We want a palm-sized radio-controlled robot shaped like a household rubbish bin. It has a face, four wheels and a lid that opens by itself. It's for children from about eight, who will drive it round a desk collecting paper clips and scraps. The two-stick 2.4 GHz handset already exists, so you're only doing the robot. It should drive at 0.3 m/s or more, spin on the spot, carry 20 g and light its eyes in two colours. The lid should open or shut within a second and leave at least 25 mm at the front for fingers. Radio reach is 30 m in the open.

It has to be clearly taller than it's wide, or nobody will see a bin. Keep it within 75 x 75 mm and 110 mm high with the lid shut, and under 110 g. It mustn't fall over when a child slams the sticks from full forward to full reverse. It should cross the 1 mm edge of a desk mat. Children will grab the lid while it moves, tug the open lid with 10 N and press on the top with 20 N, and none of that may break it. Hair and crumbs must stay out of the drive, and 10 ml of juice left in the standing bin mustn't reach the electronics. An hour on a USB-C lead should give 20 minutes' play.

We'll sell 100,000 a year, and I need the robot at about $7 ex works, without handset and box. We're a toy moulding company. Our moulds can have four side slides at most. The assembly line works with hand presses and electric screwdrivers, and has no place for wet glue to cure.

**Design reasoning**

**What the brief comes down to**

I budget 80 g. Adding up the pieces gives nearer 91 g, so I size for 0.11 kg with the payload, or 1.1 N on four wheels. The hard cases are:
- turning a tall body on the spot
- stopping it without a fall
- a child's hand on the lid
- 20 N on top, which is 5 N a wheel.

**Decisions**

1. **One motor a side, driving both its wheels.** Steered front wheels can't spin on the spot. A motor for each wheel would need four motors and four bridges, against the cost aim. So each side has one motor, and the robot steers by speed difference. The axles are 36 mm apart and the tyre centres 54 mm. With a friction of 1, scrubbing round takes 1.1 N x 18 / 26.9 = 0.74 N, or 3.7 mN m a side at the 10 mm wheel radius. I rate each side at 4 mN m, with 8 at the current limit.

2. **Moulded gear trains, 61 to 1.** The 7 mm coreless motor I chose runs at about 24,000 rpm without load.
   - Two stages (33:8 and 36:10) would give 15 to 1 and 1.7 m/s, far too fast for a tall toy. A third, 37:9, gives 61 to 1, 393 rpm and 0.41 m/s.
   - The last pinion drives two idlers, and each drives a wheel gear. A bought gear motor would still need those gears to reach both wheels, so cost decides for moulding the whole train.
   - Teeth are module 0.3, acetal against nylon at every mesh. If one wheel takes all 8 mN m, its tooth carries 8 / 5.55 = 1.44 N over 1.45 mm, about 11 MPa with a form factor of 0.3.

3. **A case split at axle height.** Tray and gear cover each form half of every bearing, so the shafts are laid in from above and the closed case shields the gears from hair. The 2 mm steel stub axles run in greased plain bores of 2.12 mm. Ball bearings would cost more and gain little at 393 rpm. Under a 20 N press an axle sees 5 N x 7.55 mm / 0.785 mm³ = 48 MPa at its outer bearing. The outer bearing pushes up on the cover with 9.4 N, so ribs of the shell stand on the cover close by.

4. **Heavy things low, and gentle ramps.** Motors lie across the chassis, with the cell above them and the board above that. I estimate the loaded centre of mass at 45 mm, so the body tips at 18 / 45 = 0.4 g. The controller takes at least 0.5 s to reach full speed (0.08 g) and 0.3 s to stop (0.14 g). A slammed stick gives one after the other.

5. **A lid pushed by two arms from a low shaft.** A motor on the hinge would be simpler. But the hinge lies 3.8 mm inside the lid's rear face, and a 12.5 mm clutch gear there would stand out by 2.5 mm. So the drive hangs between two towers at the rear of the bin.
   - Two 10 mm cranks push 43 mm acetal arms, pinned to the lid 26 mm ahead of the hinge. The arms are solid: two bars with a 2.6 mm gap between them would hold the slit of any slot cover open.
   - The 10 g lid asks about 0.1 N x 28 / 26 x 10 mm = 1.1 mN m of the shaft, and the arms' own 1.4 g add 0.1, which makes 1.2.
   - A bought 6 mm gear motor (700:1) and a 40:16 pair turn it at 20 rpm. The 93 degree stroke takes 0.8 s and opens the lid by 35 degrees.

6. **A slip clutch for hands, a hard stop for tugs.** The reducer can't be driven back, so a grabbed lid would strip it. A 0.9 N spring presses 45 degree V teeth together at 3.1 mm mean radius. They hold 2.8 mN m with no friction. I expect slip at 5 to 10, depending on grease. Fully open, the cranks' eyes meet ribs in the inner housing. A 10 N tug at the lip, 60 mm from the hinge, puts 28 N into the arms (21 mm lever). Hinge lugs and stop belong to that one moulding, so the 28 N stay mostly inside it; the shaft's bearings are pressed down with about 2 N each.

7. **A deck like a cup.** The shell has a closed floor over the electronics. Leads pass through stand pipes 8 mm high. About 2,300 mm² x 8 mm = 18 ml, less what stands in it, keeps some 15 ml below their mouths.

8. **Cell, board and eyes.** A 200 mAh lithium-ion cell feeds about 0.45 A with everything running, so about 27 minutes. The charger gives 200 mA from USB-C. The antenna is a 31 mm quarter-wave wire. Each drive motor is held to 0.17 A and rested for 3 s after 1 s at that limit. A blue and a white LED sit behind each eye.

**Making the pieces**

- Shell, lid, panel, liner, inner housing, tray, covers, baffle, switch cap and hubs: moulded ABS. Visible walls are 1.2 mm on the shell, hidden ones mostly 1.0 to 1.2. The shell needs all four slides, meeting on its corners.
- Visor and eye diffuser: moulded polycarbonate, milky and untinted for the diffuser.
- Gears, cranks, clutch and arms: moulded acetal or nylon. Where a gear's face runs close to a neighbour, its gate sits in a dimple, notch or sunk web.
- Tyres: moulded TPE, stretched over a rib on the hub.
- Axles, cross shaft, arm pins and hinge pins: cold-headed steel, knurled where they are pressed in; the cross shaft's ends are squared for the cranks.
- Motor pads and cell pad: die-cut and self-adhesive, so nothing has to cure.
- Clutch spring: coiled from stainless wire. Main board and eye board: FR-4.
- Bought: three motors, cell, USB-C socket, slide switch, plugs and their sockets, six 1 mm dowels and 18 tapping screws of 1.7 mm.

**Leads**

Motors, cell and eyes each have a keyed plug. The eye and lid leads lie in flat loops under the deck, long enough to plug in with the bin on its side. No wire crosses the hinge.

**Assembly and service**

1. Stretch the tyres over the hubs. Press pinions on the motors, and wheel gears and hubs on the axles.
2. Stick two motor pads into the tray, then lay in motors, gear shafts and wheel sets; grease them and screw the cover on.
3. Stick in the cell, screw on the board and plug in.
4. Fit visor, eye unit and liner in the shell.
5. Build the lid drive in the upturned inner housing, pin the arms to the cranks and screw the housing into the shell.
6. Stake the panel to the lid with a heated tip in a hand press, then press in the hinge pins and upper arm pins.
7. Plug in the bin's two leads, set the switch cap, lower the bin and drive four screws from below. The same four open it; for a new cell the board's two screws come out as well.

**Check against the brief**

- Size: met. 64 x 65 mm (75 x 75 allowed) and 96 mm high (110 allowed) with the lid shut, so 1.5 times as tall as it's wide; still about 65 mm deep with it open.
- Mass under 110 g: met on estimate, 80 to 91 g; to be weighed.
- Speed: not shown yet, as 0.41 m/s is without load. Holding 0.3 m/s leaves each 12 ohm motor (1 - 0.3 / 0.41) x 3.7 V / 12 ohm = 0.08 A, and less as the cell runs down. The draw is to be measured; if it's higher, the robot needs a stronger motor.
- Spin with 20 g aboard: 3.7 against 4 mN m rated; to be tested, since a friction above 1 soon uses up that margin.
- Lid stroke: 0.8 s at rated speed; to be tested.
- Opening: met, 33 mm from rim to lip against 25.
- Eyes in two colours: met, blue and white. The diffuser is untinted, as a blue one would turn the white LEDs' light blue too.
- Slammed sticks: 0.14 g against 0.4; the centre of mass is to be tested.
- Mat edge: 2.8 mm under the tray; to be tested at speed.
- Grabbed lid, 10 N tug, 20 N press: to be tested, as is the clutch's slip torque.
- Hair and crumbs: closed case round the wheels' gears, but its axle bearings have 0.12 mm of play, which can pass a hair. That is to be tested; if hair creeps in, the hubs need a collar over the bearings. The arms' slots are open above the lid drive, so crumbs will fall in: not met. Each slot needs a thin rubber cover, slit for its arm and raised off the slot's edges, which would pinch it. The cover's drag is to be tested, since the clutch surely spares only 2.8 - 1.2 = 1.6 mN m.
- 10 ml of juice: room for about 15 ml standing level, but only once it has seeped past liner and inner housing. Until then it stands 10,000 / (48 x 13) = 16 mm deep in the pocket and can run through the eye hood's gaps into the 8 mm pipe: not met. The foot of the housing's front wall needs drain openings too narrow for crumbs to get under the lid drive, but tall enough to reach above the shell's rib behind it, their flow to be tested with crumbs in the juice. Their width has to be found by trial: at 1 mm, surface tension alone can hold back 2 x 0.07 N/m / 1 mm = 140 Pa, or 14 mm of juice, and the pipe is only 8 mm high.
- 20 minutes from an hour's charge: needs 150 of 200 mAh; to be tested.
- 30 m reach: to be tested.
- Four slides, no wet glue: met. The shell needs the most slides, four, and the only glue is on the self-adhesive pads.
- $7: not costed; parts, moulding and labour have to be added up before release. One motor a side, own gears and plain bearings serve it.

Weak spots that stay open:
- At full speed against a low obstacle the robot can still fall over. The buyer has to say whether it may; if not, it needs a longer wheelbase and a lower top speed.
- The lid drive and eye unit leave the main pocket only about 13 mm front to back. If the buyer finds that too tight for fingers, they must shrink.
- The shell's posts, the lid's knuckles and the housing's stop ribs may leave light sink marks, for the buyer to judge on the first mouldings.
- A fall from the desk isn't calculated and needs a test.

**Open points**

The model that follows doesn't have these yet:
- slot covers and drain openings: both hold up its release.

design.py (build123d, millimetres) builds the pieces and their assembly, and ends with product, the parts list, where each made piece names the folder of its shop programs. Its other words: bodies: what moves as one, the first standing still; joins: how the copies of a body hold; joints: a tree, each at 0 in the pose drawn; stops: copies that meet at the end of a range; loops: pins that close a linkage; couples: gears, screws, belts and cables; rolls: how it runs on the floor; cables: drawn only; order: each copy with the way it comes from, and how far; show: about six seconds of the product at work; along: threaded on before the wire is fixed; carries: the load of its use; yearly: how many are made in a year; spec: the ratings, loads, sizes and flows of such a product; drives: what moves each axis; tools: tool points with their payload. Part 1 of 2:

FILE: design.py
"""Radio-controlled desktop bin robot: four-wheel skid steering, a powered lid and lit eyes."""
import functools
import math
from itertools import accumulate

from build123d import *

# The face looks toward -y; the robot's own left is +x. The transmitter is a controller of its own and is left out.

DRAFT = 0.7  # of hidden walls, ribs and bosses
THIN = 1.0  # inner mouldings
TIGHT = 0.02  # a bore is this much under its knurled, squared or flatted shaft or pin
PIN_PLAY, PLAY = 0.12, 0.2  # running fits on steel and on mouldings
MOTOR_PAD, PAD_R, SQUEEZE = (6, 4, 1.5), 1, 0.3  # rubber, pressed with 6 N on each motor's case so that it can't turn
PILOT, CLEAR, BOSS, SLEEVE, HEAD_ROOM = 1.35, 1.9, 3.5, 4, 3.8  # for 1.7 mm tapping screws

# Shell: a rounded square that tapers from rim to waist, then flares into an apron with four fenders
WALL = 1.2
RIM_Z, RIM_R, RIM_REAR_R, RIM_EDGE, TAPER = 79.5, 11.5, 8.5, 0.35, 0.095
CORE = 18.2  # half the distance between the centres of the corners
WAIST_Z = 38
DECK_Z = 31.5  # underside of the deck, which closes the bin like a cup over the electronics
DECK_TOP = DECK_Z + 1.1
APRON, APRON_Z, APRON_POWER, BLEND = 6.7, 14.8, 1.9, 1.1
BEAD_R, BEAD_START = 1.1, 75
SILL_X, SILL_Y = (27.8, 29), 5  # a straight lip under the bead, over each side block
# The hem of one quarter. Rows: place, reach beyond the corner centres, height of the hem, height of the fender's crown
HEM_FRONT = [(0, 13.1, 12.7, 17), (5, 13.1, 12.7, 17), (9, 13.1, 12.7, 17), (12, 13.1, 12.7, 18), (14, 13.4, 12.8, 21.5), (16, 13.7, 13.0, 24.5)]
HEM_CORNER = [(0, 14.0, 13.5, 26.8), (11, 14.3, 14.4, 28.3), (22, 14.6, 15.7, 29.5), (34, 14.8, 17.3, 30.4), (45, 14.8, 19.0, 31),
              (56, 14.4, 20.5, 31.3), (68, 13.8, 21.5, 31.5), (79, 13.3, 22.0, 31.5), (90, 13.0, 22.2, 31.4)]
HEM_SIDE = [(15.5, 12.9, 21.9, 30.8), (13, 12.6, 20.9, 29.6), (10.5, 12.2, 19.2, 27.6), (8, 11.8, 17.3, 24.6), (5.5, 11.4, 16.2, 21.5), (3, 11.3, 15.8, 20.3), (0, 11.3, 15.8, 20)]
GRILLE_Z, GRILLE_PITCH, GRILLE_W, GRILLE_H = 25.6, 2.7, 1.1, (4.4, 2.8, 1.9)
CHASSIS_BOSS, CHASSIS_SEAT = (13.5, 21.4), 5.8
LINER_SCREW = (20.4, -17.6)
EYE_WAY, LID_WAY, WAY_SIZE, PIPE_H, PIPE_WALL = (0, -22.2, 0), (17.7, 15, 90), (6.6, 3.2), 8, 1.4  # stand pipes that pass a plug; 15 ml stay under their mouths
EYE_GUIDE_Y, LID_GUIDE_Y = -16, 8.5  # forks under the deck that turn both leads toward the middle

# Visor and eyes
VISOR_TOP, VISOR_BOTTOM, VISOR_CHIN, VISOR_BROW, VISOR_R = 66.2, 46.4, 12.6, 28.4, 7.2
VISOR_PROUD, VISOR_EDGE, VISOR_FLANGE, SEAM = 0.1, 0.3, 1.2, 0.12
EYE_X, EYE_Z, EYE_R, BROW_IN, BROW_OUT = 7, 58, 2.9, 1.6, 3.6
EYE_POST_X, EYE_SEAT_Y, EYE_BOARD_Y = 13.6, -25, -22
EYE_CELL, EYE_BOARD = (11.3, 4.8), (32, 11, 0.8)
HOOD_X, HOOD_Y, HOOD_Z, HOOD_WALL = 18.1, -18.1, 69.5, 1.1

# Lid, drawn shut
LID_Z, BAND_Z, ROOF_Z, TOP_Z = 77.8, 82.6, 94.8, 96
LID_HALF, LID_FRONT_R, LID_REAR_R, BEVEL = 31.8, 11.5, 8, 0.63
LID_WALL, LID_FRONT_WALL = 1.15, 1.8
PANEL_Z, PANEL_CHIN, PANEL_BROW, PANEL_PROUD, PANEL_SINK, PANEL_EDGE = 84, 17.4, 22.4, 0.4, 0.7, 2.2
RECESS_Z, RECESS_W, RECESS_DEPTH = 80.8, 12, 0.6
STAKE, STAKE_D, STAKE_HEAD, ROOF_WINDOW = (9, 19), 1.6, (2.8, 0.6), (14, 16)
HINGE_Y, HINGE_Z, HINGE_X, HINGE_R, HINGE_W = 28, 81.3, 20, 1.8, 3
LID_OPEN, LID_MOST = 19, 35
PIN_D, HINGE_PIN_L, ARM_PIN_L, PIN_HEAD = 1.5, 7.5, 6, (2.6, 0.5)
LANDS_FRONT, LANDS_SIDE, RIB_W = (10, 17), (-12, 12), 0.9  # ribs by which the shut lid lies on the rim
LUG_W, LUG_R, LUG_GAP, PUNCH_D = 2.2, 2, 0.25, 2  # closed eyes for the pins, and the way in for the hinge pins

# Inner housing and lid drive
TOWER_Z, TOWER_Y, TOWER_X = 79, -4.6, 11.2
TOWER_UNDER = TOWER_Z - 1.1
TOWER_EDGE = 0.5
NOOK_Y, NOOK_Z = 22, 58.2  # back and floor of the nook between the towers; the lid drive hangs under it
SLOT_Y, SLOT_W = (-2, 18), 2.8
WELL_X, WELL_Y, WELL_Z = 23.8, (1.3, 20.5), 74
SPIGOT, BEAM_H = 0.9, 4.4  # how far a post enters its well, and the ribs from well to well and to the hinge
ARM_X, ARM_W, ARM_DEPTH, ARM_LEAN, ARM_KNEE = 19.4, 2.3, 4.6, 13.5, 21
ARM_PIN = (2, 86)  # under the shut lid
SHAFT_Y, SHAFT_Z, SHAFT_D, COLLAR_W, SQUARE, SQUARE_L = 10, 50, 2, 0.8, 1.5, 3.5
CRANK_R, CRANK_SHUT, CRANK_EYE, CRANK_NAVE, CRANK_THRUST = 10, -45, 3.8, 4.6, 0.5
BEARING_X, BEARING_W = 10.4, 1.4
CLUTCH_X, CLUTCH_R, CLUTCH_SLEEVE, DOG_R, DOGS = -8.6, 4, 3.6, (2.5, 3.7), 24
SPRING_D, SPRING_WIRE, SPRING_FITTED, SPRING_FREE, SPRING_COILS = 4.6, 0.3, 6, 11, 5  # presses the clutch with 0.9 N
LID_MOTOR_D, LID_MOTOR_L, LID_MOTOR_X, OUTPUT_D, OUTPUT_FLAT, OUTPUT_L = 6, 21, -5.1, 2, 0.7, 4.5  # 6 mm planetary gear motor
SADDLES_X, CAP_SCREWS = (-3, 7.5), [(-3.4, 5.4), (3, 13.2)]

# Running gear
AXLE_Z, AXLE_Y = 10, 18
AXLE_D, AXLE_SEAT_D, AXLE_COLLAR, HUB_FLOOR = 2, 2.2, (3.2, 0.6), 1.6
HUB_X, HUB_R, HUB_W, DOME_R, DISH = 31.5, 7.8, 7.8, 5.1, 1.1
TYRE_W, TYRE_SHOULDER, TYRE_RIB, TYRE_STRETCH = 9.6, 3.4, (2.4, 0.5), 0.2
TRAY_X, TRAY_Y, TRAY_Z, KEEL = 20.2, 21.5, 2.8, (6.5, 1.4)
TRAY_WALL = 1.1
BUMPER_Y, BUMPER_Z, BUMPER_TOP = 28, 7.4, 12.4
BLOCK_X, BLOCK_Y, BLOCK_Z, BLOCK_CHEEK = 30, 6.8, (5.6, 15.3), 0.6
WEB_X, THRUST_X = (10.3, 11.4), 18.5  # inner wall and outer thrust face of each gear train
COVER_Y, COVER_Z, CHANNEL_Z, COVER_SCREW_Y = 26.2, 17.2, 14.5, 20.5
MOTOR_D, MOTOR_L, MOTOR_X, MOTOR_SHAFT = 7, 16.5, 10.2, (0.8, 4)  # 716 coreless motor
GEAR_PIN_D, GEAR_PIN_L, GEAR_PIN_X = 1, 10, 9.5
GEAR_PIN_ROOM = (0.2, 0.15)  # at its inner and outer end, for the longest ISO 2338 pin, 10.25

# Spur gears: teeth and profile shift
MODULE, BACKLASH = 0.3, 0.06
MOTOR_PINION, FIRST_WHEEL, FIRST_PINION, SECOND_WHEEL = (8, 0.3), (33, -0.3), (10, 0.3), (36, -0.3)
SECOND_PINION, IDLER, WHEEL_GEAR = (9, 0.3), (37, -0.3), (37, 0.3)
LID_PINION, CLUTCH_GEAR = (16, 0.1), (40, -0.1)
FIRST_X, SECOND_X, THIRD_X, FACE = 11.6, 13.8, 16.1, 1.8  # the three planes of each train
RIM_RELIEF = 0.2  # the rims of idlers and wheel gears stand back, so that only their naves touch the thrust pads
IDLER_SINK = 0.9  # its web lies this far under its nave's outer face
WHEEL_GEAR_SET = 0.6  # its teeth are set out from their plane, clear of the chassis screw's well
GATE_R, DIMPLE_D, DIMPLE_DEPTH = 2.6, 1.9, 0.5  # where a web is gated, and the dimple for the gate's stub
SECOND_NAVE_D, GATE_NOTCH = 2.9, 1  # the second gear's nave, and the notch in its end for that stub

# Electrics
CELL, CELL_PAD, CELL_BAY = (20.5, 27, 5.3), (16, 20, 0.5), (21, 28)  # 502025 pouch at its largest, with its protection board
BOARD_Z, BOARD_T, BOARD_X, BOARD_Y, TONGUE = 21.4, 0.8, 16.8, (-15, 15.5), (11.3, 25.5)
BOARD_SCREW = (13.8, 5)
USB_X, SWITCH_X, PORT_Y, LEVER_Y = -5.6, 5.8, 26.5, 26.3
LEVER, LEVER_THROW = (1.3, 1.6, 1.0), 1.5  # PCM12 slide switch
KNOB_WALL, KNOB_Y = 1, 28.9  # the switch's cap stands 1.2 proud of the apron
PRONG_L, PRONG_Y, PRONG_LEAD = 1.2, 26.2, (0.4, 0.5)  # the cap's two prongs hang behind the slot's lower lip, and flare to find the lever
USB_SHELL, USB_MOUTH, USB_PLUG = (8.94, 6.8, 3.26), (8.34, 2.56, 6.2), (12.6, 6.8)  # USB Type-C receptacle, and the room for its plug
SOCKET_PITCH, SOCKET_DEPTH, SOCKET_H, PLUG_H = 1.0, 2.9, 4.25, 6.3  # JST SH, top entry
SOCKETS = {"cell": (-3.8, -12, 3), "right motor": (10.5, -12, 2), "left motor": (-12.8, 13.2, 2), "lid motor": (12.8, 13.2, 2), "eyes": (3.6, -12, 4)}
WIRE_D, ANTENNA = 0.6, (-14.8, -13)  # the antenna is a quarter-wave wire, 31 mm long
EYE_PADS = [(EYE_WAY[0] + 2.8 * k, -7) for k in (-1, 0, 1)]  # on the eye board: supply, blue, white


# ---------------------------------------------------------------- sizes that follow from the others
def centres(a, b):
    return MODULE * (a[0] + b[0]) / 2


def polar(r, angle):
    return Vector(r * math.cos(math.radians(angle)), r * math.sin(math.radians(angle)))


IDLER_Y = centres(SECOND_PINION, IDLER)
MOTOR_Y = IDLER_Y + centres(MOTOR_PINION, FIRST_WHEEL)
LID_MOTOR_Y = SHAFT_Y + centres(LID_PINION, CLUTCH_GEAR)
SHOULDER_X = BEARING_X + BEARING_W + PLAY
CRANK_X = SHOULDER_X + CRANK_THRUST
CRANK_W = ARM_X - ARM_W / 2 - 0.15 - CRANK_X
FORK_X = (ARM_X - ARM_W / 2 - LUG_GAP, ARM_X + ARM_W / 2 + LUG_GAP)
KNUCKLE_X = (HINGE_X - HINGE_W / 2 - LUG_GAP, HINGE_X + HINGE_W / 2 + LUG_GAP)
HINGE_PIN_X = KNUCKLE_X[1] + LUG_W - HINGE_PIN_L
WELLS = [(side * WELL_X, y) for y in WELL_Y for side in (1, -1)]
SPRING_X = CLUTCH_X + 2
CAP_Z = SHAFT_Z - LID_MOTOR_D / 2 - MOTOR_PAD[2] + SQUEEZE - WALL
AXLE_X, COLLAR_X, SEAT_X, AXLE_END = WEB_X[0] - 0.3, THIRD_X - 0.3, THRUST_X - 0.15, HUB_X - HUB_FLOOR
LEVER_Z = BOARD_Z + BOARD_T + 0.7
KNOB_W, KNOB_H = LEVER[0] + PLAY + 2 * KNOB_WALL, LEVER[2] + PLAY + 2 * KNOB_WALL
LID_PINION_X = LID_MOTOR_X - 1.5
BOARD_TOP = BOARD_Z + BOARD_T
SLOPE = math.tan(math.radians(DRAFT))


def lid_pin(opening):
    """Where the arms hang on the lid, as (y, z)."""
    hinge = Vector(HINGE_Y, HINGE_Z)
    return hinge + (Vector(*ARM_PIN) - hinge).rotate(Axis.Z, -opening)


def crank_pin(lift):
    """The crank points forward; lift is its angle above level."""
    return Vector(SHAFT_Y, SHAFT_Z) + polar(CRANK_R, 180 - lift)


ARM_L = (lid_pin(0) - crank_pin(CRANK_SHUT)).length


def crank_lift(opening):
    span = lid_pin(opening) - Vector(SHAFT_Y, SHAFT_Z)
    corner = math.acos((CRANK_R ** 2 + span.length ** 2 - ARM_L ** 2) / (2 * CRANK_R * span.length))
    return 180 - math.degrees(math.atan2(span.Y, span.X) + corner)


# ---------------------------------------------------------------- sketches and features
def outline(*corners):
    """A face through corners (u, v) or (u, v, radius)."""
    spots, runs = [Vector(*c[:2]) for c in corners], []
    for k, corner in enumerate(corners):
        here, r = spots[k], corner[2] if len(corner) > 2 else 0
        back, on = (spots[k - 1] - here).normalized(), (spots[(k + 1) % len(spots)] - here).normalized()
        half = math.radians(back.get_angle(on)) / 2
        leg = r / math.tan(half)
        runs.append([here + back * leg, here + (back + on).normalized() * (r / math.sin(half) - r), here + on * leg] if r else [here])
    edges = []
    for run, following in zip(runs, runs[1:] + runs[:1]):
        edges += [Edge.make_three_point_arc(*run)] if len(run) == 3 else []
        edges += [Edge.make_line(run[-1], following[0])] if (run[-1] - following[0]).length > 1e-6 else []
    face = Face(Wire(edges))
    return face if face.normal_at().Z > 0 else -face


def both_sides(*corners):
    """A face that is symmetric about u = 0, from the corners of its +u half."""
    return outline(*corners, *[(-c[0], *c[1:]) for c in corners[::-1]])


def rect(u0, u1, v0, v1, r=0):
    return outline((u1, v0, r), (u1, v1, r), (u0, v1, r), (u0, v0, r))


def disc(u, v, d):
    return Face(Wire.make_circle(d / 2, Plane((u, v, 0))))


def square(half, front_r, rear_r, front=None):
    return both_sides((half, -(front or half), front_r), (half, half, rear_r))


def pad(face, root, tip, draft=DRAFT, mode=Mode.ADD):
    """The sketch lies at height root and narrows toward tip."""
    way = math.copysign(1, tip - root)
    face = Pos(0, 0, root) * (face if way > 0 else -face)
    return extrude(face, abs(tip - root), dir=(0, 0, way), taper=draft, mode=mode)


def rib(xs, ys, tip, root, r=0, mode=Mode.ADD):
    """A drafted rib or pocket; its sizes hold at the tip."""
    grow, (x0, x1), (y0, y1) = abs(tip - root) * SLOPE, sorted(xs), sorted(ys)
    return pad(rect(x0 - grow, x1 + grow, y0 - grow, y1 + grow, r and r + grow), root, tip, mode=mode)


def boss(x, y, d, tip, root, mode=Mode.ADD):
    """A drafted boss or cored hole; its diameter holds at the tip."""
    return add(Solid.make_cone(d / 2, d / 2 + abs(tip - root) * SLOPE, abs(tip - root), Plane((x, y, tip), z_dir=(0, 0, root - tip))), mode=mode)


def hole(x, y, d, z0, z1):
    pad(disc(x, y, d), z0, z1, 0, Mode.SUBTRACT)


def lead_in(x, y, d, mouth, way, size=0.3):
    add(Solid.make_cone(d / 2 + size, d / 2, size, Plane((x, y, mouth), z_dir=(0, 0, way))), mode=Mode.SUBTRACT)


def pilot(x, y, mouth, floor):
    hole(x, y, PILOT, mouth, floor)
    lead_in(x, y, PILOT, mouth, floor - mouth)


def gate_dimple(face):
    """Sinks the stub of a pin gate under a face that runs close to another piece."""
    boss(GATE_R, 0, DIMPLE_D, face + DIMPLE_DEPTH, face, Mode.SUBTRACT)


def across(face, x0, x1, mode=Mode.ADD):
    """A sketch in (y, z), drawn out along x."""
    return extrude(Plane.YZ.offset(x0) * face, abs(x1 - x0), dir=(x1 - x0, 0, 0), mode=mode)


def along(face, y0, y1, mode=Mode.ADD, draft=0):
    """A sketch in (x, z), drawn out along y."""
    return extrude(Plane.XZ.offset(-y0) * (face if y1 < y0 else -face), abs(y1 - y0), dir=(0, y1 - y0, 0), taper=draft, mode=mode)


def turned(face, mode=Mode.ADD):
    """A sketch in (r, z), revolved about z."""
    return revolve(Plane.XZ * face, Axis.Z, mode=mode)


def stack(*sections, mode=Mode.ADD):
    """A ruled loft through sections (height, sketch)."""
    return add(Solid.make_loft([Pos(0, 0, z) * face.outer_wire() for z, face in sections], ruled=True), mode=mode)


def seat_outline(u, v, d):
    """A bearing that is split at height v, with a lead-in at the lips of both halves."""
    r = d / 2
    return (disc(u, v, d) + Pos(u, v) * both_sides((r - 0.2, -0.38), (r + 0.2, 0), (r - 0.2, 0.38))).face()


def mirrored(x, y):
    return [(x, y), (-x, y)]


def four(x, y):
    return mirrored(x, y) + mirrored(x, -y)


def teeth(count, shift):
    """A 20 degree involute spur gear, with a tooth on +x."""
    pitch, pressure = MODULE * count / 2, math.radians(20)
    base, tip, root = pitch * math.cos(pressure), pitch + MODULE * (1 + shift), pitch - MODULE * (1.25 - shift)
    involute = lambda a: math.tan(a) - a
    thick = MODULE * (math.pi / 2 + 2 * shift * math.tan(pressure)) - BACKLASH / 2
    half = lambda r: math.degrees(thick / (2 * pitch) + involute(pressure) - involute(math.acos(base / max(r, base))))
    flank, edges = (root, (max(root, base) + tip) / 2, tip), []
    flank = (root, pitch, tip) if root < base else flank
    for k in range(count):
        at = 360 * k / count
        rise, fall = [polar(r, at - half(r)) for r in flank], [polar(r, at + half(r)) for r in flank[::-1]]
        edges += [Edge.make_three_point_arc(*rise), Edge.make_line(rise[-1], fall[0]), Edge.make_three_point_arc(*fall),
                  Edge.make_line(fall[-1], polar(root, at + 360 / count - half(root)))]
    return Face(Wire(edges))


# ---------------------------------------------------------------- shell
def wall_r(z):
    return RIM_R - TAPER * (RIM_Z - z)


def bin_plan(z, inset=0.0):
    r = wall_r(z) - inset
    return square(CORE + r, r, r - (RIM_R - RIM_REAR_R) * (z - WAIST_Z) / (RIM_Z - WAIST_Z))


def front_y(z, inset=0.0):
    return inset - CORE - wall_r(z)


def bin_body(inset, low=DECK_TOP, high=RIM_Z):
    return Solid.make_loft([Pos(0, 0, z) * bin_plan(z, inset).outer_wire() for z in (low, high)], ruled=True)


def bead(hem, angle):
    """(reach, height) on the round bead at the hem."""
    spot = Vector(hem[0] - BEAD_R, hem[1] + BEAD_R) + polar(BEAD_R, angle)
    return spot.X, spot.Y


def flare(hem, z):
    """The reach of the skirt at height z: the hollow apron or the crowned fender, whichever is fuller."""
    reach, foot = bead(hem, BEAD_START)

    def swell(h):
        apron = APRON * (max(WAIST_Z - h, 0) / (WAIST_Z - APRON_Z)) ** APRON_POWER
        t = (h - foot) / (hem[2] - foot)
        fender = (reach - wall_r(foot)) * (1 - 0.5 * t - 0.5 * t * abs(t))
        return max(apron, fender) + max(BLEND - abs(apron - fender), 0) ** 2 / (4 * BLEND)

    return wall_r(z) + swell(z) * (reach - wall_r(foot)) / swell(foot)


def ring(section):
    """A closed wire round the skirt; section gives (reach, height) for each row of the hem."""
    rows = [(x, -CORE, 0, hem) for x, *hem in HEM_FRONT] + [(CORE, -CORE, a, hem) for a, *hem in HEM_CORNER] + [(CORE, -y, 90, hem) for y, *hem in HEM_SIDE]

    def around(spot):
        quarter = [Vector(x, y, spot(hem)[1]) + polar(spot(hem)[0], a - 90) for x, y, a, hem in rows]
        half = quarter + [Vector(p.X, -p.Y, p.Z) for p in quarter[-2::-1]]
        return (half + [Vector(-p.X, p.Y, p.Z) for p in half[-2:0:-1]]) * 2

    points, guide = around(section), around(lambda hem: (RIM_R, 0))
    run = [0, *accumulate((b - a).length for a, b in zip(guide, guide[1:]))]
    first, last, n = len(HEM_FRONT), len(HEM_FRONT) + len(HEM_CORNER) - 1, 2 * len(rows) - 2
    joints = [first, last, n - last, n - first, n + first, n + last, 2 * n - last, 2 * n - first, 2 * n + first]

    def way(k):
        back, on = run[k] - run[k - 1], run[k + 1] - run[k]
        return ((points[k] - points[k - 1]) * (on / back) + (points[k + 1] - points[k]) * (back / on)) / (back + on)

    return Wire([Edge.make_spline(points[a:b + 1], [way(a), way(b)], parameters=run[a:b + 1], scale=False) for a, b in zip(joints, joints[1:])])


@functools.cache
def skirt():
    """Apron, fenders and bead, hollow up to the deck."""
    def outside(hem, share):
        z = WAIST_Z + (bead(hem, BEAD_START)[1] - WAIST_Z) * share
        return flare(hem, z), z

    def inside(hem, share):
        reach, low = bead(hem, -150)
        z = low + (DECK_Z - low) * share
        under = min(flare(hem, z + WALL * s) - WALL * math.sqrt(1 - s * s) for s in (0, 0.3, 0.5, 0.7, 0.85))
        return min(under, reach - 0.3 * (z - low)), z

    waist = Pos(0, 0, WAIST_Z) * bin_plan(WAIST_Z)
    outer = [waist.outer_wire()] + [ring(lambda hem: outside(hem, k / 12)) for k in range(1, 13)]
    edge = outer[-1:] + [ring(lambda hem: bead(hem, a)) for a in range(BEAD_START - 45, -151, -45)]
    inner = edge[-1:] + [ring(lambda hem: inside(hem, k / 7)) for k in range(1, 8)]
    return Solid(Shell([waist, Face(inner[-1]), *[f for rings in (outer, edge, inner) for f in Shell.make_loft(rings).faces()]]))


def visor_outline(grow=0.0):
    lean = math.atan2(VISOR_TOP - VISOR_BOTTOM, VISOR_BROW - VISOR_CHIN)
    return both_sides((VISOR_CHIN + grow * math.tan(lean / 2), VISOR_BOTTOM - grow, VISOR_R + grow),
                      (VISOR_BROW + grow / math.tan(lean / 2), VISOR_TOP + grow, VISOR_R + grow))


def port_outlines():
    """The opening for the charging plug, and the slot for the switch's cap"""
    z, half = BOARD_TOP + USB_SHELL[2] / 2, (KNOB_W + LEVER_THROW + PLAY) / 2 + PLAY
    return [rect(USB_X - USB_PLUG[0] / 2, USB_X + USB_PLUG[0] / 2, z - USB_PLUG[1] / 2, z + USB_PLUG[1] / 2, 2),
            rect(SWITCH_X - half, SWITCH_X + half, LEVER_Z - KNOB_H / 2 - PLAY, LEVER_Z + KNOB_H / 2 + PLAY, 0.5)]


def grille_slots():
    for k in range(-2, 3):
        x, h = k * GRILLE_PITCH, GRILLE_H[abs(k)]
        yield rect(x - GRILLE_W / 2, x + GRILLE_W / 2, GRILLE_Z - h / 2, GRILLE_Z + h / 2, GRILLE_W / 2)


def way_outline(x, y, turn, grow=0.0, forward=0.0):
    u, v = WAY_SIZE[0] / 2 + grow, WAY_SIZE[1] / 2 + grow
    return Pos(x, y) * Rot(0, 0, turn) * rect(-u, u, -v - forward, v, 0.6 + grow)


def deck_openings():
    return [way_outline(*EYE_WAY), way_outline(*LID_WAY)]


@functools.cache
def shell_body():
    mouth, foot = DECK_TOP + PIPE_H, TOWER_Y + THIN - (TOWER_Z - DECK_Z) * SLOPE + 0.15
    with BuildPart() as room:
        add(bin_body(WALL))
        for x, y in WELLS:  # posts for the inner housing, tied to the side wall
            boss(x, y, BOSS, WELL_Z, DECK_TOP, Mode.SUBTRACT)
            rib((x, math.copysign(LID_HALF, x)), (y - RIB_W / 2, y + RIB_W / 2), WELL_Z - SPIGOT - 0.3, DECK_TOP, mode=Mode.SUBTRACT)
        rib((-ARM_X, ARM_X), (foot, foot + WALL), DECK_TOP + 1.5, DECK_TOP, mode=Mode.SUBTRACT)  # backs the foot of the housing's front wall
        for way, forward in ((EYE_WAY, 4), (LID_WAY, 0)):  # the front wall is the fourth side of the eyes' stand pipe
            with BuildPart(mode=Mode.SUBTRACT):
                pad(way_outline(*way, PIPE_WALL, forward), DECK_TOP, mouth)
                stack(*[(z, way_outline(*way, grow, forward)) for z, grow in ((DECK_TOP, 0), (mouth - 0.6, 0.1), (mouth, 0.5))], mode=Mode.SUBTRACT)
    with BuildPart() as body:
        add(skirt())
        add(bin_body(0, WAIST_Z))
        add(room.part, mode=Mode.SUBTRACT)
        fillet(body.edges().group_by(Axis.Z)[-1], RIM_EDGE)
        for side in (1, -1):
            rib([side * x for x in SILL_X], (-SILL_Y, SILL_Y), BLOCK_Z[1] + 0.1, HEM_SIDE[-1][2] + BEAD_R + 0.1, 0.3)
        for x, y in four(*CHASSIS_BOSS):
            boss(x, y, BOSS, AXLE_Z, DECK_Z)
            rib((x, math.copysign(TRAY_X - 0.3, x)), (y - WALL / 2, y + WALL / 2), COVER_Z, DECK_Z)  # stands on the gear cover, over a wheel's bearing
            pilot(x, y, AXLE_Z, AXLE_Z + 5.5)
            boss(x, y, 1.6, AXLE_Z + 7, DECK_TOP, Mode.SUBTRACT)
        for x, y in mirrored(*LINER_SCREW):
            boss(x, y, BOSS, DECK_TOP - 5.6, DECK_Z)
            pilot(x, y, DECK_TOP, DECK_TOP - 4.6)
        for x, y in WELLS:
            pilot(x, y, WELL_Z, WELL_Z - 4.6)
        for x, y, wires in ((EYE_WAY[0], EYE_GUIDE_Y, 3), (LID_WAY[0], LID_GUIDE_Y, 2)):
            half = ((wires - 1) * SOCKET_PITCH + WIRE_D) / 2 + 0.1
            for side in (1, -1):
                rib((x + side * half, x + side * (half + WALL)), (y - 1, y + 1), DECK_Z - 2.4, DECK_Z)
        for opening in deck_openings():
            pad(opening, DECK_Z, DECK_TOP, 0, Mode.SUBTRACT)
    return body.part


def shell_windows():
    """Visor, grille, ports and the notches for the hinge."""
    with BuildPart() as windows:
        along(visor_outline(SEAM), -CORE - 3, -LID_HALF)
        for slot in grille_slots():
            along(slot, -CORE - 5, -LID_HALF)
        for port in port_outlines():
            along(port, CORE + 5.5, LID_HALF)
        for x, y in mirrored(HINGE_X, HINGE_Y):
            half = HINGE_W / 2 + LUG_GAP + LUG_W + 0.6
            along(rect(x - half, x + half, RIM_Z - 0.9, RIM_Z + 2, 0.5), y - 2, LID_HALF)
    return windows.part


def make_shell():
    body, windows = shell_body(), shell_windows()
    with BuildPart() as shell:
        add(body)
        add(windows, mode=Mode.SUBTRACT)
    return shell.part


# ---------------------------------------------------------------- visor and eyes
def eye_outline(side, grow=0.0):
    """A U under a brow that rises outward and ends in a small tip."""
    r, low = EYE_R + grow, EYE_Z - EYE_R - grow
    inner, outer = EYE_Z + BROW_IN + grow, EYE_Z + BROW_OUT + grow
    corners = [(EYE_X - r, inner, 0.3), (EYE_X - r, low, r), (EYE_X + r, low, r), (EYE_X + r, outer - 1.05 - 2 * grow),
               (EYE_X + r + 0.45, outer - 0.9 - 2 * grow, 0.3), (EYE_X + r + 0.45, outer + 0.15, 0.3)]
    return outline(*[(side * c[0], *c[1:]) for c in corners])


def make_visor():
    low, high = VISOR_BOTTOM - 3, VISOR_TOP + 3
    with BuildPart() as flange:  # bears on the inside of the front wall
        along(visor_outline(VISOR_FLANGE) - visor_outline(-VISOR_FLANGE), -CORE, -LID_HALF)
        add(bin_body(WALL, low, high), mode=Mode.INTERSECT)
        add(bin_body(WALL + THIN, low, high), mode=Mode.SUBTRACT)
    with BuildPart() as visor:
        along(visor_outline(), -CORE, -LID_HALF)
        add(bin_body(-VISOR_PROUD, low, high), mode=Mode.INTERSECT)
        rim = [e for face in visor.faces() if abs(face.normal_at().Y) < 0.01 for e in face.edges()]
        fillet([e for e in rim if e.bounding_box().max.Y < -CORE - 1], VISOR_EDGE)
        add(bin_body(WALL, low, high), mode=Mode.SUBTRACT)
        add(flange.part)
        for side in (1, -1):
            along(eye_outline(side, SEAM), -CORE, -LID_HALF, Mode.SUBTRACT)
            along(disc(side * EYE_POST_X, EYE_Z, BOSS), front_y(EYE_Z, WALL / 2), EYE_BOARD_Y, draft=DRAFT)
            along(disc(side * EYE_POST_X, EYE_Z, PILOT), EYE_BOARD_Y, EYE_BOARD_Y - 4.7, Mode.SUBTRACT)
    return visor.part


def behind_wall(inset, back):
    """The side view of what lies between the leaning front wall and y = back, at the eyes."""
    low, high = EYE_Z - EYE_CELL[1], EYE_Z + EYE_CELL[1]
    return outline((front_y(low, inset), low), (back, low), (back, high), (front_y(high, inset), high))


def make_eye_diffuser():
    with BuildPart() as diffuser:
        for side in (1, -1):
            along(eye_outline(side), EYE_SEAT_Y, -LID_HALF)
        across(behind_wall(-VISOR_PROUD, EYE_SEAT_Y), -EYE_CELL[0], EYE_CELL[0], Mode.INTERSECT)
        across(behind_wall(WALL, EYE_SEAT_Y), -EYE_CELL[0], EYE_CELL[0])
    return diffuser.part


def make_light_baffle():
    """Two light cells between diffuser and eye board, with an eye for each post"""
    x, z = EYE_CELL
    with BuildPart() as baffle:
        along(rect(-x - 0.6, x + 0.6, EYE_Z - z - 0.4, EYE_Z + z + 0.4, 1), EYE_SEAT_Y, EYE_BOARD_Y)
        for side in (1, -1):
            along(disc(side * EYE_POST_X, EYE_Z, BOSS + PLAY + 2 * THIN), EYE_SEAT_Y, EYE_BOARD_Y)
            along(disc(side * EYE_POST_X, EYE_Z, BOSS + PLAY), EYE_SEAT_Y, EYE_BOARD_Y, Mode.SUBTRACT)
            along(rect(*sorted((side * THIN / 2, side * (x - 0.5))), EYE_Z - z + 0.6, EYE_Z + z - 0.6, 0.6), EYE_SEAT_Y, EYE_BOARD_Y, Mode.SUBTRACT)
    return baffle.part


def make_eye_board():
    w, h, t = EYE_BOARD
    with BuildPart() as board:
        pad(rect(-w / 2, w / 2, -h / 2 - 3, h / 2, 1), 0, t, 0)
        for x, y in mirrored(EYE_POST_X, 0):
            hole(x, y, CLEAR, 0, t)
    return board.part


def make_liner():
    """The bin's black floor, and a buttressed hood that covers the eye board and backs the visor in its window"""
    floor, rear = DECK_TOP + THIN, TOWER_Y - 0.8
    with BuildPart() as buttresses:
        for side in (1, -1):
            rib((side * (HOOD_X - 1), side * (HOOD_X - 1 + RIB_W)), (HOOD_Y - 1.5, rear - 0.5), EYE_Z, DECK_TOP)
        across(outline((HOOD_Y - 2, DECK_TOP), (rear, DECK_TOP), (rear, floor), (HOOD_Y - 0.5, EYE_Z), (HOOD_Y - 2, EYE_Z)), -LID_HALF, LID_HALF, Mode.INTERSECT)
    with BuildPart() as liner:
        pad(bin_plan(DECK_TOP, WALL + 0.15), DECK_TOP, floor, 0)
        pad(rect(-LID_HALF, LID_HALF, rear, LID_HALF), DECK_TOP, floor, 0, Mode.SUBTRACT)
        add(buttresses.part)
        rib((-HOOD_X, HOOD_X), (-LID_HALF, HOOD_Y), HOOD_Z, DECK_TOP, 1.6)
        rib((HOOD_WALL - HOOD_X, HOOD_X - HOOD_WALL), (-LID_HALF - 2, HOOD_Y - HOOD_WALL), HOOD_Z - HOOD_WALL, DECK_TOP, 0.6, Mode.SUBTRACT)
        seat, eave, gap = WALL + THIN, HOOD_Z - HOOD_WALL, WALL + 0.15
        toe, bend = front_y(DECK_TOP, gap), DECK_TOP + (seat - gap) / TAPER
        pad(way_outline(*EYE_WAY, PIPE_WALL + PLAY, 4), DECK_TOP, floor, 0, Mode.SUBTRACT)
        across(outline((-40, DECK_TOP), (toe, DECK_TOP), (toe, bend), (front_y(eave, seat), eave), (front_y(eave, gap), eave),
                       (front_y(eave, gap), HOOD_Z), (-40, HOOD_Z)), -LID_HALF, LID_HALF, Mode.SUBTRACT)
        for x, y in mirrored(*LINER_SCREW):
            hole(x, y, CLEAR, DECK_TOP, floor)
    return liner.part


# ---------------------------------------------------------------- lid
def lid_plan(z, inset=0.0, front_inset=None):
    """The lid's section: an upright band, then a bevel on all four sides."""
    lean = max(z - BAND_Z, 0) * BEVEL + (min(z, BAND_Z) - LID_Z) * SLOPE
    half = LID_HALF - lean
    return square(half - inset, LID_FRONT_R - inset - 0.6 * lean, LID_REAR_R - inset - 0.35 * lean, half - (front_inset or inset))


def panel_outline(grow=0.0):
    """The dark panel seen from the front: the whole roof, and a tongue down the front bevel."""
    return both_sides((PANEL_CHIN + grow, PANEL_Z - grow, 3.5), (PANEL_BROW + grow, ROOF_Z, 3), (LID_HALF, ROOF_Z), (LID_HALF, TOP_Z + 1))


def panel_seat():
    with BuildPart() as seat:
        stack(*[(z, lid_plan(z, PANEL_SINK)) for z in (BAND_Z, ROOF_Z)])
    return seat.part


def hinge_bore(side):
    """A hinge pin's seat in the lid: through the outer knuckle, blind in the inner one, and reached through the rear corner"""
    r, mouth = (PIN_D - TIGHT) / 2, KNUCKLE_X[1] + LUG_W
    with BuildPart() as bore:
        turned(outline((0, HINGE_PIN_X), (r, HINGE_PIN_X), (r, mouth - 0.25), (PUNCH_D / 2, mouth), (PUNCH_D / 2, LID_HALF + 2), (0, LID_HALF + 2)))
    return Plane((0, HINGE_Y, HINGE_Z), z_dir=(side, 0, 0)) * bore.part


def fork_windows():
    """The panel's two forks hang through these"""
    y, half = ARM_PIN[0], LUG_R + 0.4
    return [rect(*sorted((side * (FORK_X[0] - THIN - 0.3), side * (FORK_X[1] + LUG_W + 0.15))), y - half, y + half, 0.3) for side in (1, -1)]


def lid_relief():
    """The rear band is cut away so that it swings clear of the rim"""
    x = LID_HALF - LID_REAR_R + 2
    return both_sides((x + 1.5, LID_Z), (x, HINGE_Z - 0.2, 1))


def roof_window():
    """The panel closes it"""
    x, y = ROOF_WINDOW
    return rect(-x, x, -y, y, 3)


def make_lid():
    under = ROOF_Z - THIN
    with BuildPart() as room:
        knee = BAND_Z - 0.3
        stack(*[(z, lid_plan(level, LID_WALL, LID_FRONT_WALL)) for z, level in ((LID_Z, LID_Z), (knee, BAND_Z), (under, under + 0.3))])
        along(lid_relief(), HINGE_Y - 1, LID_HALF + 1)
        for side in (1, -1):  # a knuckle on each side of the housing's hinge lugs
            for x in (KNUCKLE_X[0] - LUG_W, KNUCKLE_X[1]):
                with BuildPart(mode=Mode.SUBTRACT):
                    across(disc(HINGE_Y, HINGE_Z, 2 * HINGE_R), -LID_HALF, LID_HALF)
                    across(outline((HINGE_Y - HINGE_R, HINGE_Z), (LID_HALF, HINGE_Z), (LID_HALF, ROOF_Z), (HINGE_Y - HINGE_R - 0.2, ROOF_Z)), -LID_HALF, LID_HALF)
                    rib((side * x, side * (x + LUG_W)), (HINGE_Y - 3, LID_HALF), HINGE_Z - HINGE_R - 0.1, ROOF_Z, mode=Mode.INTERSECT)
        reach = -front_y(RIM_Z, 2)
        for side in (1, -1):
            for x in LANDS_FRONT:
                rib((side * x - RIB_W / 2, side * x + RIB_W / 2), (-LID_HALF, -reach), RIM_Z, ROOF_Z, mode=Mode.SUBTRACT)
            for y in LANDS_SIDE:
                rib((side * reach, side * LID_HALF), (y - RIB_W / 2, y + RIB_W / 2), RIM_Z, ROOF_Z, mode=Mode.SUBTRACT)
    with BuildPart() as recess:
        along(panel_outline(SEAM), 0, -LID_HALF - 1)
        add(panel_seat(), mode=Mode.SUBTRACT)
    with BuildPart() as lid:
        stack(*[(z, lid_plan(z)) for z in (LID_Z, BAND_Z, ROOF_Z)])
        fillet([e for e in lid.edges() if abs(e.bounding_box().min.Z - BAND_Z) < 0.01 and e.bounding_box().size.Z < 0.01], 0.8)
        add(recess.part, mode=Mode.SUBTRACT)
        add(room.part, mode=Mode.SUBTRACT)
        along(both_sides((RECESS_W / 2, RECESS_Z, 0.5), (RECESS_W / 2 + 1.8, PANEL_Z)), RECESS_DEPTH - LID_HALF, -LID_HALF - 1, Mode.SUBTRACT)
        for x, y in four(*STAKE):
            hole(x, y, STAKE_D + PLAY, under, ROOF_Z)
        for window in (roof_window(), *fork_windows()):
            pad(window, under, ROOF_Z, 0, Mode.SUBTRACT)
        add([hinge_bore(side) for side in (1, -1)], mode=Mode.SUBTRACT)
    return lid.part


def fork_bore(side):
    """An arm pin's seat in the panel"""
    return Solid.make_cylinder((PIN_D - TIGHT) / 2, ARM_PIN_L + 1, Plane((side * (FORK_X[0] - THIN - 0.5), *ARM_PIN), z_dir=(side, 0, 0)))


def make_lid_panel(staked=True):
    under, (head_d, head_h), (pin_y, pin_z) = ROOF_Z - THIN, STAKE_HEAD, ARM_PIN
    with BuildPart() as fork:  # two thin blades with closed eyes; the outer eye has a boss for the pin's knurl
        for x in (FORK_X[0] - THIN, FORK_X[1]):
            rib((x, x + THIN), (pin_y - 3, pin_y + 3), pin_z - LUG_R - 0.1, ROOF_Z)
        across(disc(pin_y, pin_z, 2 * LUG_R) + outline((pin_y - LUG_R, pin_z), (pin_y + LUG_R, pin_z), (pin_y + LUG_R + 0.15, ROOF_Z), (pin_y - LUG_R - 0.15, ROOF_Z)),
               0, LID_HALF, Mode.INTERSECT)
        across(disc(pin_y, pin_z, 2 * LUG_R - 0.4), FORK_X[1] + THIN / 2, FORK_X[1] + LUG_W)
        add(fork_bore(1), mode=Mode.SUBTRACT)
    with BuildPart() as panel:
        stack(*[(z, lid_plan(z, -PANEL_PROUD)) for z in (BAND_Z, TOP_Z)])
        fillet(panel.edges().group_by(Axis.Z)[-1], PANEL_EDGE)
        along(panel_outline(), LID_HALF + 1, -LID_HALF - 1, Mode.INTERSECT)
        pad(rect(-LID_HALF, LID_HALF, 0, LID_HALF + 1), BAND_Z, ROOF_Z, 0, Mode.SUBTRACT)
        add(panel_seat(), mode=Mode.SUBTRACT)
        add(fork.part)
        mirror(fork.part, Plane.YZ)
        for x, y in four(*STAKE):  # heat stakes
            pad(disc(x, y, STAKE_D), ROOF_Z, under, 0)
            pad(disc(x, y, head_d if staked else STAKE_D), under, under - head_h * (1 if staked else (head_d / STAKE_D) ** 2), 0)
    return panel.part


# ---------------------------------------------------------------- inner housing and lid drive
def tower_front(inset=0.0):
    """Side view of all that lies before the towers' front wall."""
    return outline((-40, DECK_Z), (TOWER_Y + inset - (TOWER_Z - DECK_Z) * SLOPE, DECK_Z), (TOWER_Y + inset, TOWER_Z), (-40, TOWER_Z))


def nook(grow=0.0):
    return rect(-TOWER_X - grow, TOWER_X + grow, -LID_HALF, NOOK_Y + grow, 3 + grow)


def drive_cradles(root):
    """The walls that carry cross shaft and gear motor, and the screws' bosses, from the parting to root"""
    half = LID_MOTOR_D / 2 + THIN
    for side, back in ((1, SHAFT_Y + 3), (-1, LID_MOTOR_Y)):  # the longer one keeps the pinion on its shaft
        rib((side * BEARING_X, side * (BEARING_X + BEARING_W)), (SHAFT_Y - 3, back), SHAFT_Z, root)
    for x in SADDLES_X:
        rib((x - WALL / 2, x + WALL / 2), (LID_MOTOR_Y - half, LID_MOTOR_Y + half), SHAFT_Z, root)
    for x, y in CAP_SCREWS:
        boss(x, y, SLEEVE, SHAFT_Z, root)
    across(seat_outline(SHAFT_Y, SHAFT_Z, SHAFT_D + PIN_PLAY), BEARING_X - 1, SHOULDER_X, Mode.SUBTRACT)
    across(seat_outline(SHAFT_Y, SHAFT_Z, SHAFT_D + PIN_PLAY), 1 - BEARING_X, -SHOULDER_X, Mode.SUBTRACT)
    across(disc(LID_MOTOR_Y, SHAFT_Z, LID_MOTOR_D), LID_MOTOR_X, LID_MOTOR_X + LID_MOTOR_L, Mode.SUBTRACT)


def make_inner_housing():
    """Carries the lid's hinge, its drive and the drive's stop, so that a pull on the lid stays within one moulding."""
    foot, under, stop = DECK_TOP, TOWER_UNDER, crank_pin(crank_lift(LID_MOST))
    with BuildPart() as room:
        pad(rect(-40, 40, -20, 40), DECK_Z, under, 0)
        across(tower_front(THIN), -40, 40, Mode.SUBTRACT)
        pad(nook(THIN), TOWER_Z, NOOK_Z - THIN, mode=Mode.SUBTRACT)
    with BuildPart() as housing:
        add(bin_body(WALL + 0.15, foot, TOWER_Z))
        across(tower_front(), -40, 40, Mode.SUBTRACT)
        pad(nook(), TOWER_Z, NOOK_Z, mode=Mode.SUBTRACT)
        front = [e for e in housing.edges() if e.bounding_box().max.Y < TOWER_Y + 0.01]
        fillet([e for e in front if e.center().Z > TOWER_Z - 0.01 or abs(abs(e.center().X) - TOWER_X) < 0.5], TOWER_EDGE)
        add(room.part, mode=Mode.SUBTRACT)
        drive_cradles(NOOK_Z - THIN)
        for x, y in CAP_SCREWS:
            pilot(x, y, SHAFT_Z, SHAFT_Z + 5.3)
        for side in (1, -1):
            rib((side * (WELL_X - THIN / 2), side * (WELL_X + THIN / 2)), WELL_Y, under - BEAM_H, under)
            rib((side * (HINGE_X + 0.6), side * (HINGE_X + 0.6 + WALL)), (WELL_Y[1], HINGE_Y - 0.6), under - BEAM_H, under)
            # The crank's eye lands here with the lid fully open
            rib((side * (TOWER_X + 0.4), side * (CRANK_X + CRANK_W - 0.5)), (stop.X - 0.7, stop.X + 0.7), stop.Y + CRANK_EYE / 2, under)
        for x, y in WELLS:
            boss(x, y, HEAD_ROOM + 1.9, WELL_Z - SPIGOT, under)
            boss(x, y, HEAD_ROOM, WELL_Z + THIN, TOWER_Z, Mode.SUBTRACT)
            hole(x, y, CLEAR, WELL_Z, WELL_Z + THIN)
            hole(x, y, BOSS + PLAY, WELL_Z - SPIGOT, WELL_Z)
            lead_in(x, y, BOSS + PLAY, WELL_Z - SPIGOT, 1)
        for side in (1, -1):
            pad(rect(side * ARM_X - SLOT_W / 2, side * ARM_X + SLOT_W / 2, *SLOT_Y, 0.3), WELL_Z, TOWER_Z, 0, Mode.SUBTRACT)
            x0, x1 = side * HINGE_X - HINGE_W / 2, side * HINGE_X + HINGE_W / 2  # hinge lug
            across(disc(HINGE_Y, HINGE_Z, 2 * HINGE_R), x0, x1)
            across(outline((HINGE_Y - 4, TOWER_Z), (HINGE_Y + 0.2, TOWER_Z), (HINGE_Y + 0.2, HINGE_Z), (HINGE_Y - 1.4, HINGE_Z + 1)), x0, x1)
            across(disc(HINGE_Y, HINGE_Z, PIN_D + PIN_PLAY), x0, x1, Mode.SUBTRACT)
    return housing.part


def make_drive_cover():
    """Closes the lid drive from below, and holds the gear motor endwise"""
    top, edge, half, rear = CAP_Z + WALL, BEARING_X + BEARING_W + 0.1, LID_MOTOR_D / 2 + THIN, LID_MOTOR_X + LID_MOTOR_L
    front, back, end = CAP_SCREWS[0][1] - SLEEVE / 2 - 0.1, LID_MOTOR_Y + half + 0.1, rear + 1.3
    with BuildPart() as cover:
        pad(outline((-edge, front, 1), (edge, front, 1), (edge, LID_MOTOR_Y - half, 1), (end, LID_MOTOR_Y + 1), (end, back), (-edge, back, 1)), CAP_Z, top, 0)
        pad(rect(CLUTCH_X - 0.5, SPRING_X + 0.9, SHAFT_Y - 5.1, SHAFT_Y + 5.1, 0.5), CAP_Z, top, 0, Mode.SUBTRACT)  # for the clutch gear
        drive_cradles(top)
        for x in (LID_MOTOR_X - 1.2, rear + 0.1):
            rib((x, x + 1.1), (LID_MOTOR_Y + 1.2, LID_MOTOR_Y + half), SHAFT_Z, top)
        for x, y in CAP_SCREWS:
            hole(x, y, CLEAR, CAP_Z, SHAFT_Z)
    return cover.part

def make_lift_arm():
    """A solid bar from the lid's pin at the origin down to a knee, then on to the crank."""
    down = lid_pin(LID_OPEN) - crank_pin(crank_lift(LID_OPEN))
    kink = ARM_LEAN - math.degrees(math.atan2(down.X, down.Y))
    knee, foot = polar(ARM_KNEE, -90 - kink), Vector(0, -ARM_L)  # the knee and all below it

    def strip(a, b, width):
        length = (b - a).length
        return Pos((a + b) / 2) * Rot(0, 0, math.degrees(math.atan2((b - a).Y, (b - a).X))) * rect(-(length + width) / 2, (length + width) / 2, -width / 2, width / 2, width / 2)

    with BuildPart() as arm:
        for a, b in ((Vector(), knee), (knee, foot)):
            pad(strip(a, b, ARM_DEPTH), 0, ARM_W, 0)
        for eye in (Vector(), foot):
            hole(eye.X, eye.Y, PIN_D + PIN_PLAY, 0, ARM_W)
            lead_in(eye.X, eye.Y, PIN_D + PIN_PLAY, 0, 1)
            lead_in(eye.X, eye.Y, PIN_D + PIN_PLAY, ARM_W, -1)
    return arm.part


def make_crank():
    """Clocked by its square bore and pressed up to the shaft's shoulder; the arm's pin bottoms in its eye"""
    nave, floor, half = SQUARE_L - CRANK_THRUST, FORK_X[1] - ARM_PIN_L - CRANK_X, (SQUARE - TIGHT) / 2
    with BuildPart() as crank:
        pad(outline((0, -2), (CRANK_R, -1.6), (CRANK_R, 1.6), (0, 2)), 0, 1.8, 0)
        pad(disc(0, 0, CRANK_NAVE), 0, nave, 0)
        pad(disc(0, 0, CRANK_NAVE - 0.8), 0, -CRANK_THRUST, 0)
        boss(CRANK_R, 0, CRANK_EYE - 2 * CRANK_W * SLOPE, CRANK_W, 0)
        hole(CRANK_R, 0, PIN_D - TIGHT, floor, CRANK_W)
        lead_in(CRANK_R, 0, PIN_D - TIGHT, CRANK_W, -1)
        hole(CRANK_R, 0, PIN_D, 0, floor - THIN)
        stack(*[(z, rect(-a, a, -a, a)) for z, a in ((-CRANK_THRUST, half + 0.1), (0, half), (nave, half))], mode=Mode.SUBTRACT)
    return crank.part


def make_arm_pin():
    """Headed, and knurled at its tip"""
    r, (head_d, head_h) = PIN_D / 2, PIN_HEAD
    with BuildPart() as pin:
        turned(outline((0, -head_h), (head_d / 2, -head_h, 0.2), (head_d / 2, 0, 0.1), (r, 0), (r, ARM_PIN_L - 0.3), (r - 0.2, ARM_PIN_L), (0, ARM_PIN_L)))
    return pin.part


def make_hinge_pin():
    """Pointed at its tip, and knurled at the end that enters last"""
    r = PIN_D / 2
    with BuildPart() as pin:
        turned(outline((0, 0), (r - 0.2, 0), (r, 0.3), (r, HINGE_PIN_L), (0, HINGE_PIN_L)))
    return pin.part


def make_cross_shaft():
    """Both ends are squared in line for the cranks; the collar seats the spring and stops the clutch hub on its knurl"""
    r, collar, a = SHAFT_D / 2, SPRING_X + SPRING_FITTED, SQUARE / 2
    with BuildPart() as shaft:
        turned(outline((0, -SHOULDER_X), (r, -SHOULDER_X), (r, collar), (SPRING_D / 2, collar, 0.1), (SPRING_D / 2, collar + COLLAR_W, 0.2),
                       (r, collar + COLLAR_W, 0.2), (r, SHOULDER_X), (0, SHOULDER_X)))
        for side in (1, -1):
            pad((rect(-a, a, -a, a) & disc(0, 0, SHAFT_D)).face(), side * SHOULDER_X, side * (SHOULDER_X + SQUARE_L), 0)
    return shaft.part


def dogs(mode, grow=0.0):
    """A ring of V teeth with 45 degree flanks and no lands between them, their roots at z = 0."""
    def section(r):
        high = r * math.tan(math.pi / DOGS)
        return (Plane.YZ.offset(r) * outline((-high - 0.15, -0.15), (high + 0.15, -0.15), (0, high))).outer_wire()

    tooth = Solid.make_loft([section(DOG_R[0] - grow), section(DOG_R[1] + grow)], ruled=True)
    add([Rot(0, 0, 360 * k / DOGS) * tooth for k in range(DOGS)], mode=mode)


def make_clutch_hub():
    """Its sleeve carries gear and spring, and is pressed up to the shaft's collar"""
    back, r, bore, end = -(BEARING_X + CLUTCH_X - PLAY), CLUTCH_SLEEVE / 2, (SHAFT_D - TIGHT) / 2, SPRING_X + SPRING_FITTED - CLUTCH_X
    with BuildPart() as hub:
        turned(outline((bore, back), (CLUTCH_R, back), (CLUTCH_R, -0.1), (r, -0.1), (r, 3), (r - 0.05, end - 0.3), (r - 0.2, end), (bore + 0.2, end), (bore, end - 0.3)))
        dogs(Mode.ADD)
        gate_dimple(back)
    return hub.part


def make_clutch_gear():
    """Free on the hub's sleeve; the spring presses its V teeth into the hub's"""
    face, width = 0.05, SPRING_X - CLUTCH_X
    with BuildPart() as gear:
        pad(teeth(*CLUTCH_GEAR), face, width, 0)
        hole(0, 0, CLUTCH_SLEEVE + PLAY, face, width)
        dogs(Mode.SUBTRACT, PLAY)
    return gear.part


def make_clutch_spring():
    with BuildPart() as spring:
        turned(rect(SPRING_D / 2 - SPRING_WIRE, SPRING_D / 2, 0, SPRING_FITTED))
    return spring.part


def d_shaft(d, flat):
    return (disc(0, 0, d) & rect(-d, flat, -d, d)).face()


def make_lid_pinion():
    """Driven by the flat of its shaft, and caught endwise between two walls"""
    with BuildPart() as pinion:
        pad(teeth(*LID_PINION), 0, 2.8, 0)
        pad(d_shaft(OUTPUT_D - TIGHT, OUTPUT_FLAT - TIGHT / 2), 0, 2.8, 0, Mode.SUBTRACT)
        lead_in(0, 0, 2 * OUTPUT_FLAT - 0.1, 0, 1, 0.6)
    return pinion.part


def make_lid_motor():
    with BuildPart() as motor:
        turned(outline((0, -LID_MOTOR_L), (LID_MOTOR_D / 2, -LID_MOTOR_L, 0.3), (LID_MOTOR_D / 2, 0, 0.2), (OUTPUT_D / 2 + 0.04, 0), (OUTPUT_D / 2 + 0.04, -3), (0, -3)))
    return motor.part


def make_lid_motor_output():
    with BuildPart() as output:
        pad(disc(0, 0, OUTPUT_D), -2.95, 1, 0)
        pad(d_shaft(OUTPUT_D, OUTPUT_FLAT), 1, OUTPUT_L, 0)
    return output.part


# ---------------------------------------------------------------- chassis
def case_walls(root, motor_root):
    """Webs, thrust pads and motor cradles of the two gear trains, from the parting at axle height to root"""
    rear = MOTOR_X - MOTOR_L
    for s in (1, -1):
        at = lambda *sizes: [s * v for v in sizes]
        rib(at(*WEB_X), (-COVER_Y - 1, COVER_Y + 1), AXLE_Z, root)
        for y, half in ((-AXLE_Y, 2), (-IDLER_Y, 1.3), (0, 1.3), (IDLER_Y, 1.3), (AXLE_Y, 2)):
            rib(at(THRUST_X, TRAY_X - 0.8), at(y - half, y + half), AXLE_Z, root)
        for y in (-IDLER_Y, 0, IDLER_Y):
            rib(at(GEAR_PIN_X - 1, WEB_X[1] - 0.3), at(y - 1.2, y + 1.2), AXLE_Z, motor_root)
        rib(at(WEB_X[1] - 0.3, THIRD_X - 0.25), at(-IDLER_Y - 1.3, -IDLER_Y + 0.85), AXLE_Z, root)  # keeps the lone idler in its plane
        for x in (MOTOR_X - 4.5, rear + 2):
            rib(at(x, x + THIN), at(MOTOR_Y - MOTOR_D / 2 - THIN, MOTOR_Y + MOTOR_D / 2 + THIN), AXLE_Z, motor_root)
        rib(at(rear - 1.1, rear - 0.1), at(MOTOR_Y - MOTOR_D / 2 + 0.4, MOTOR_Y - 1.6), AXLE_Z, motor_root)


def axle_seats():
    """The four plain bearings, half in the tray and half in the cover."""
    return [Solid.extrude(Plane.YZ.offset(s * (WEB_X[0] - 1)) * seat_outline(y, AXLE_Z, AXLE_D + PIN_PLAY), (s * BLOCK_X, 0, 0)) for s in (1, -1) for y in (AXLE_Y, -AXLE_Y)]


def case_seats():
    add(axle_seats(), mode=Mode.SUBTRACT)
    for s in (1, -1):
        for y in (-IDLER_Y, 0, IDLER_Y):
            across(seat_outline(y, AXLE_Z, GEAR_PIN_D + 0.02), s * (GEAR_PIN_X - GEAR_PIN_ROOM[0]), s * (GEAR_PIN_X + GEAR_PIN_L + GEAR_PIN_ROOM[1]), Mode.SUBTRACT)
        across(disc(s * MOTOR_Y, AXLE_Z, MOTOR_D), s * (MOTOR_X - MOTOR_L), s * MOTOR_X, Mode.SUBTRACT)
        across(disc(s * MOTOR_Y, AXLE_Z, MOTOR_SHAFT[0] + 0.8), s * (MOTOR_X - 1), s * FIRST_X, Mode.SUBTRACT)


def tub(side, end, floor):
    """The tray's body, or its room when set in from the sides, ends and floor."""
    rise = (BUMPER_Z - TRAY_Z) / (BUMPER_Y - TRAY_Y)
    x, y, low, knee = TRAY_X - side, BUMPER_Y - end, TRAY_Z + floor, BUMPER_Z - end * rise + floor * math.hypot(1, rise)
    section = lambda z, reach: (z, rect(-x + abs(z - AXLE_Z) * SLOPE, x - abs(z - AXLE_Z) * SLOPE, -reach, reach, 2 - side))
    with BuildPart() as body:
        stack(section(low, y - (knee - low) / rise), section(knee, y - (AXLE_Z - knee) * SLOPE), section(AXLE_Z, y))
        ramp = TRAY_Y - 0.3 * floor  # the recess along the floor runs on up both ends, to the bumpers' lower edges
        keel = lambda at, lift: (Plane.XZ.offset(-at) * Pos(0, lift) * both_sides((KEEL[0] + 2 + side / 2, low - 1), (KEEL[0] - 0.5 + side / 2, low + KEEL[1]))).outer_wire()
        lift = (BUMPER_Z + 0.3 - TRAY_Z - KEEL[1]) * (BUMPER_Y + 0.5 - TRAY_Y) / (BUMPER_Y - TRAY_Y)
        far = ramp + BUMPER_Y + 0.5 - TRAY_Y
        add(Solid.make_loft([keel(-far, lift), keel(-ramp, 0), keel(ramp, 0), keel(far, lift)], ruled=True), mode=Mode.SUBTRACT)
    return body.part
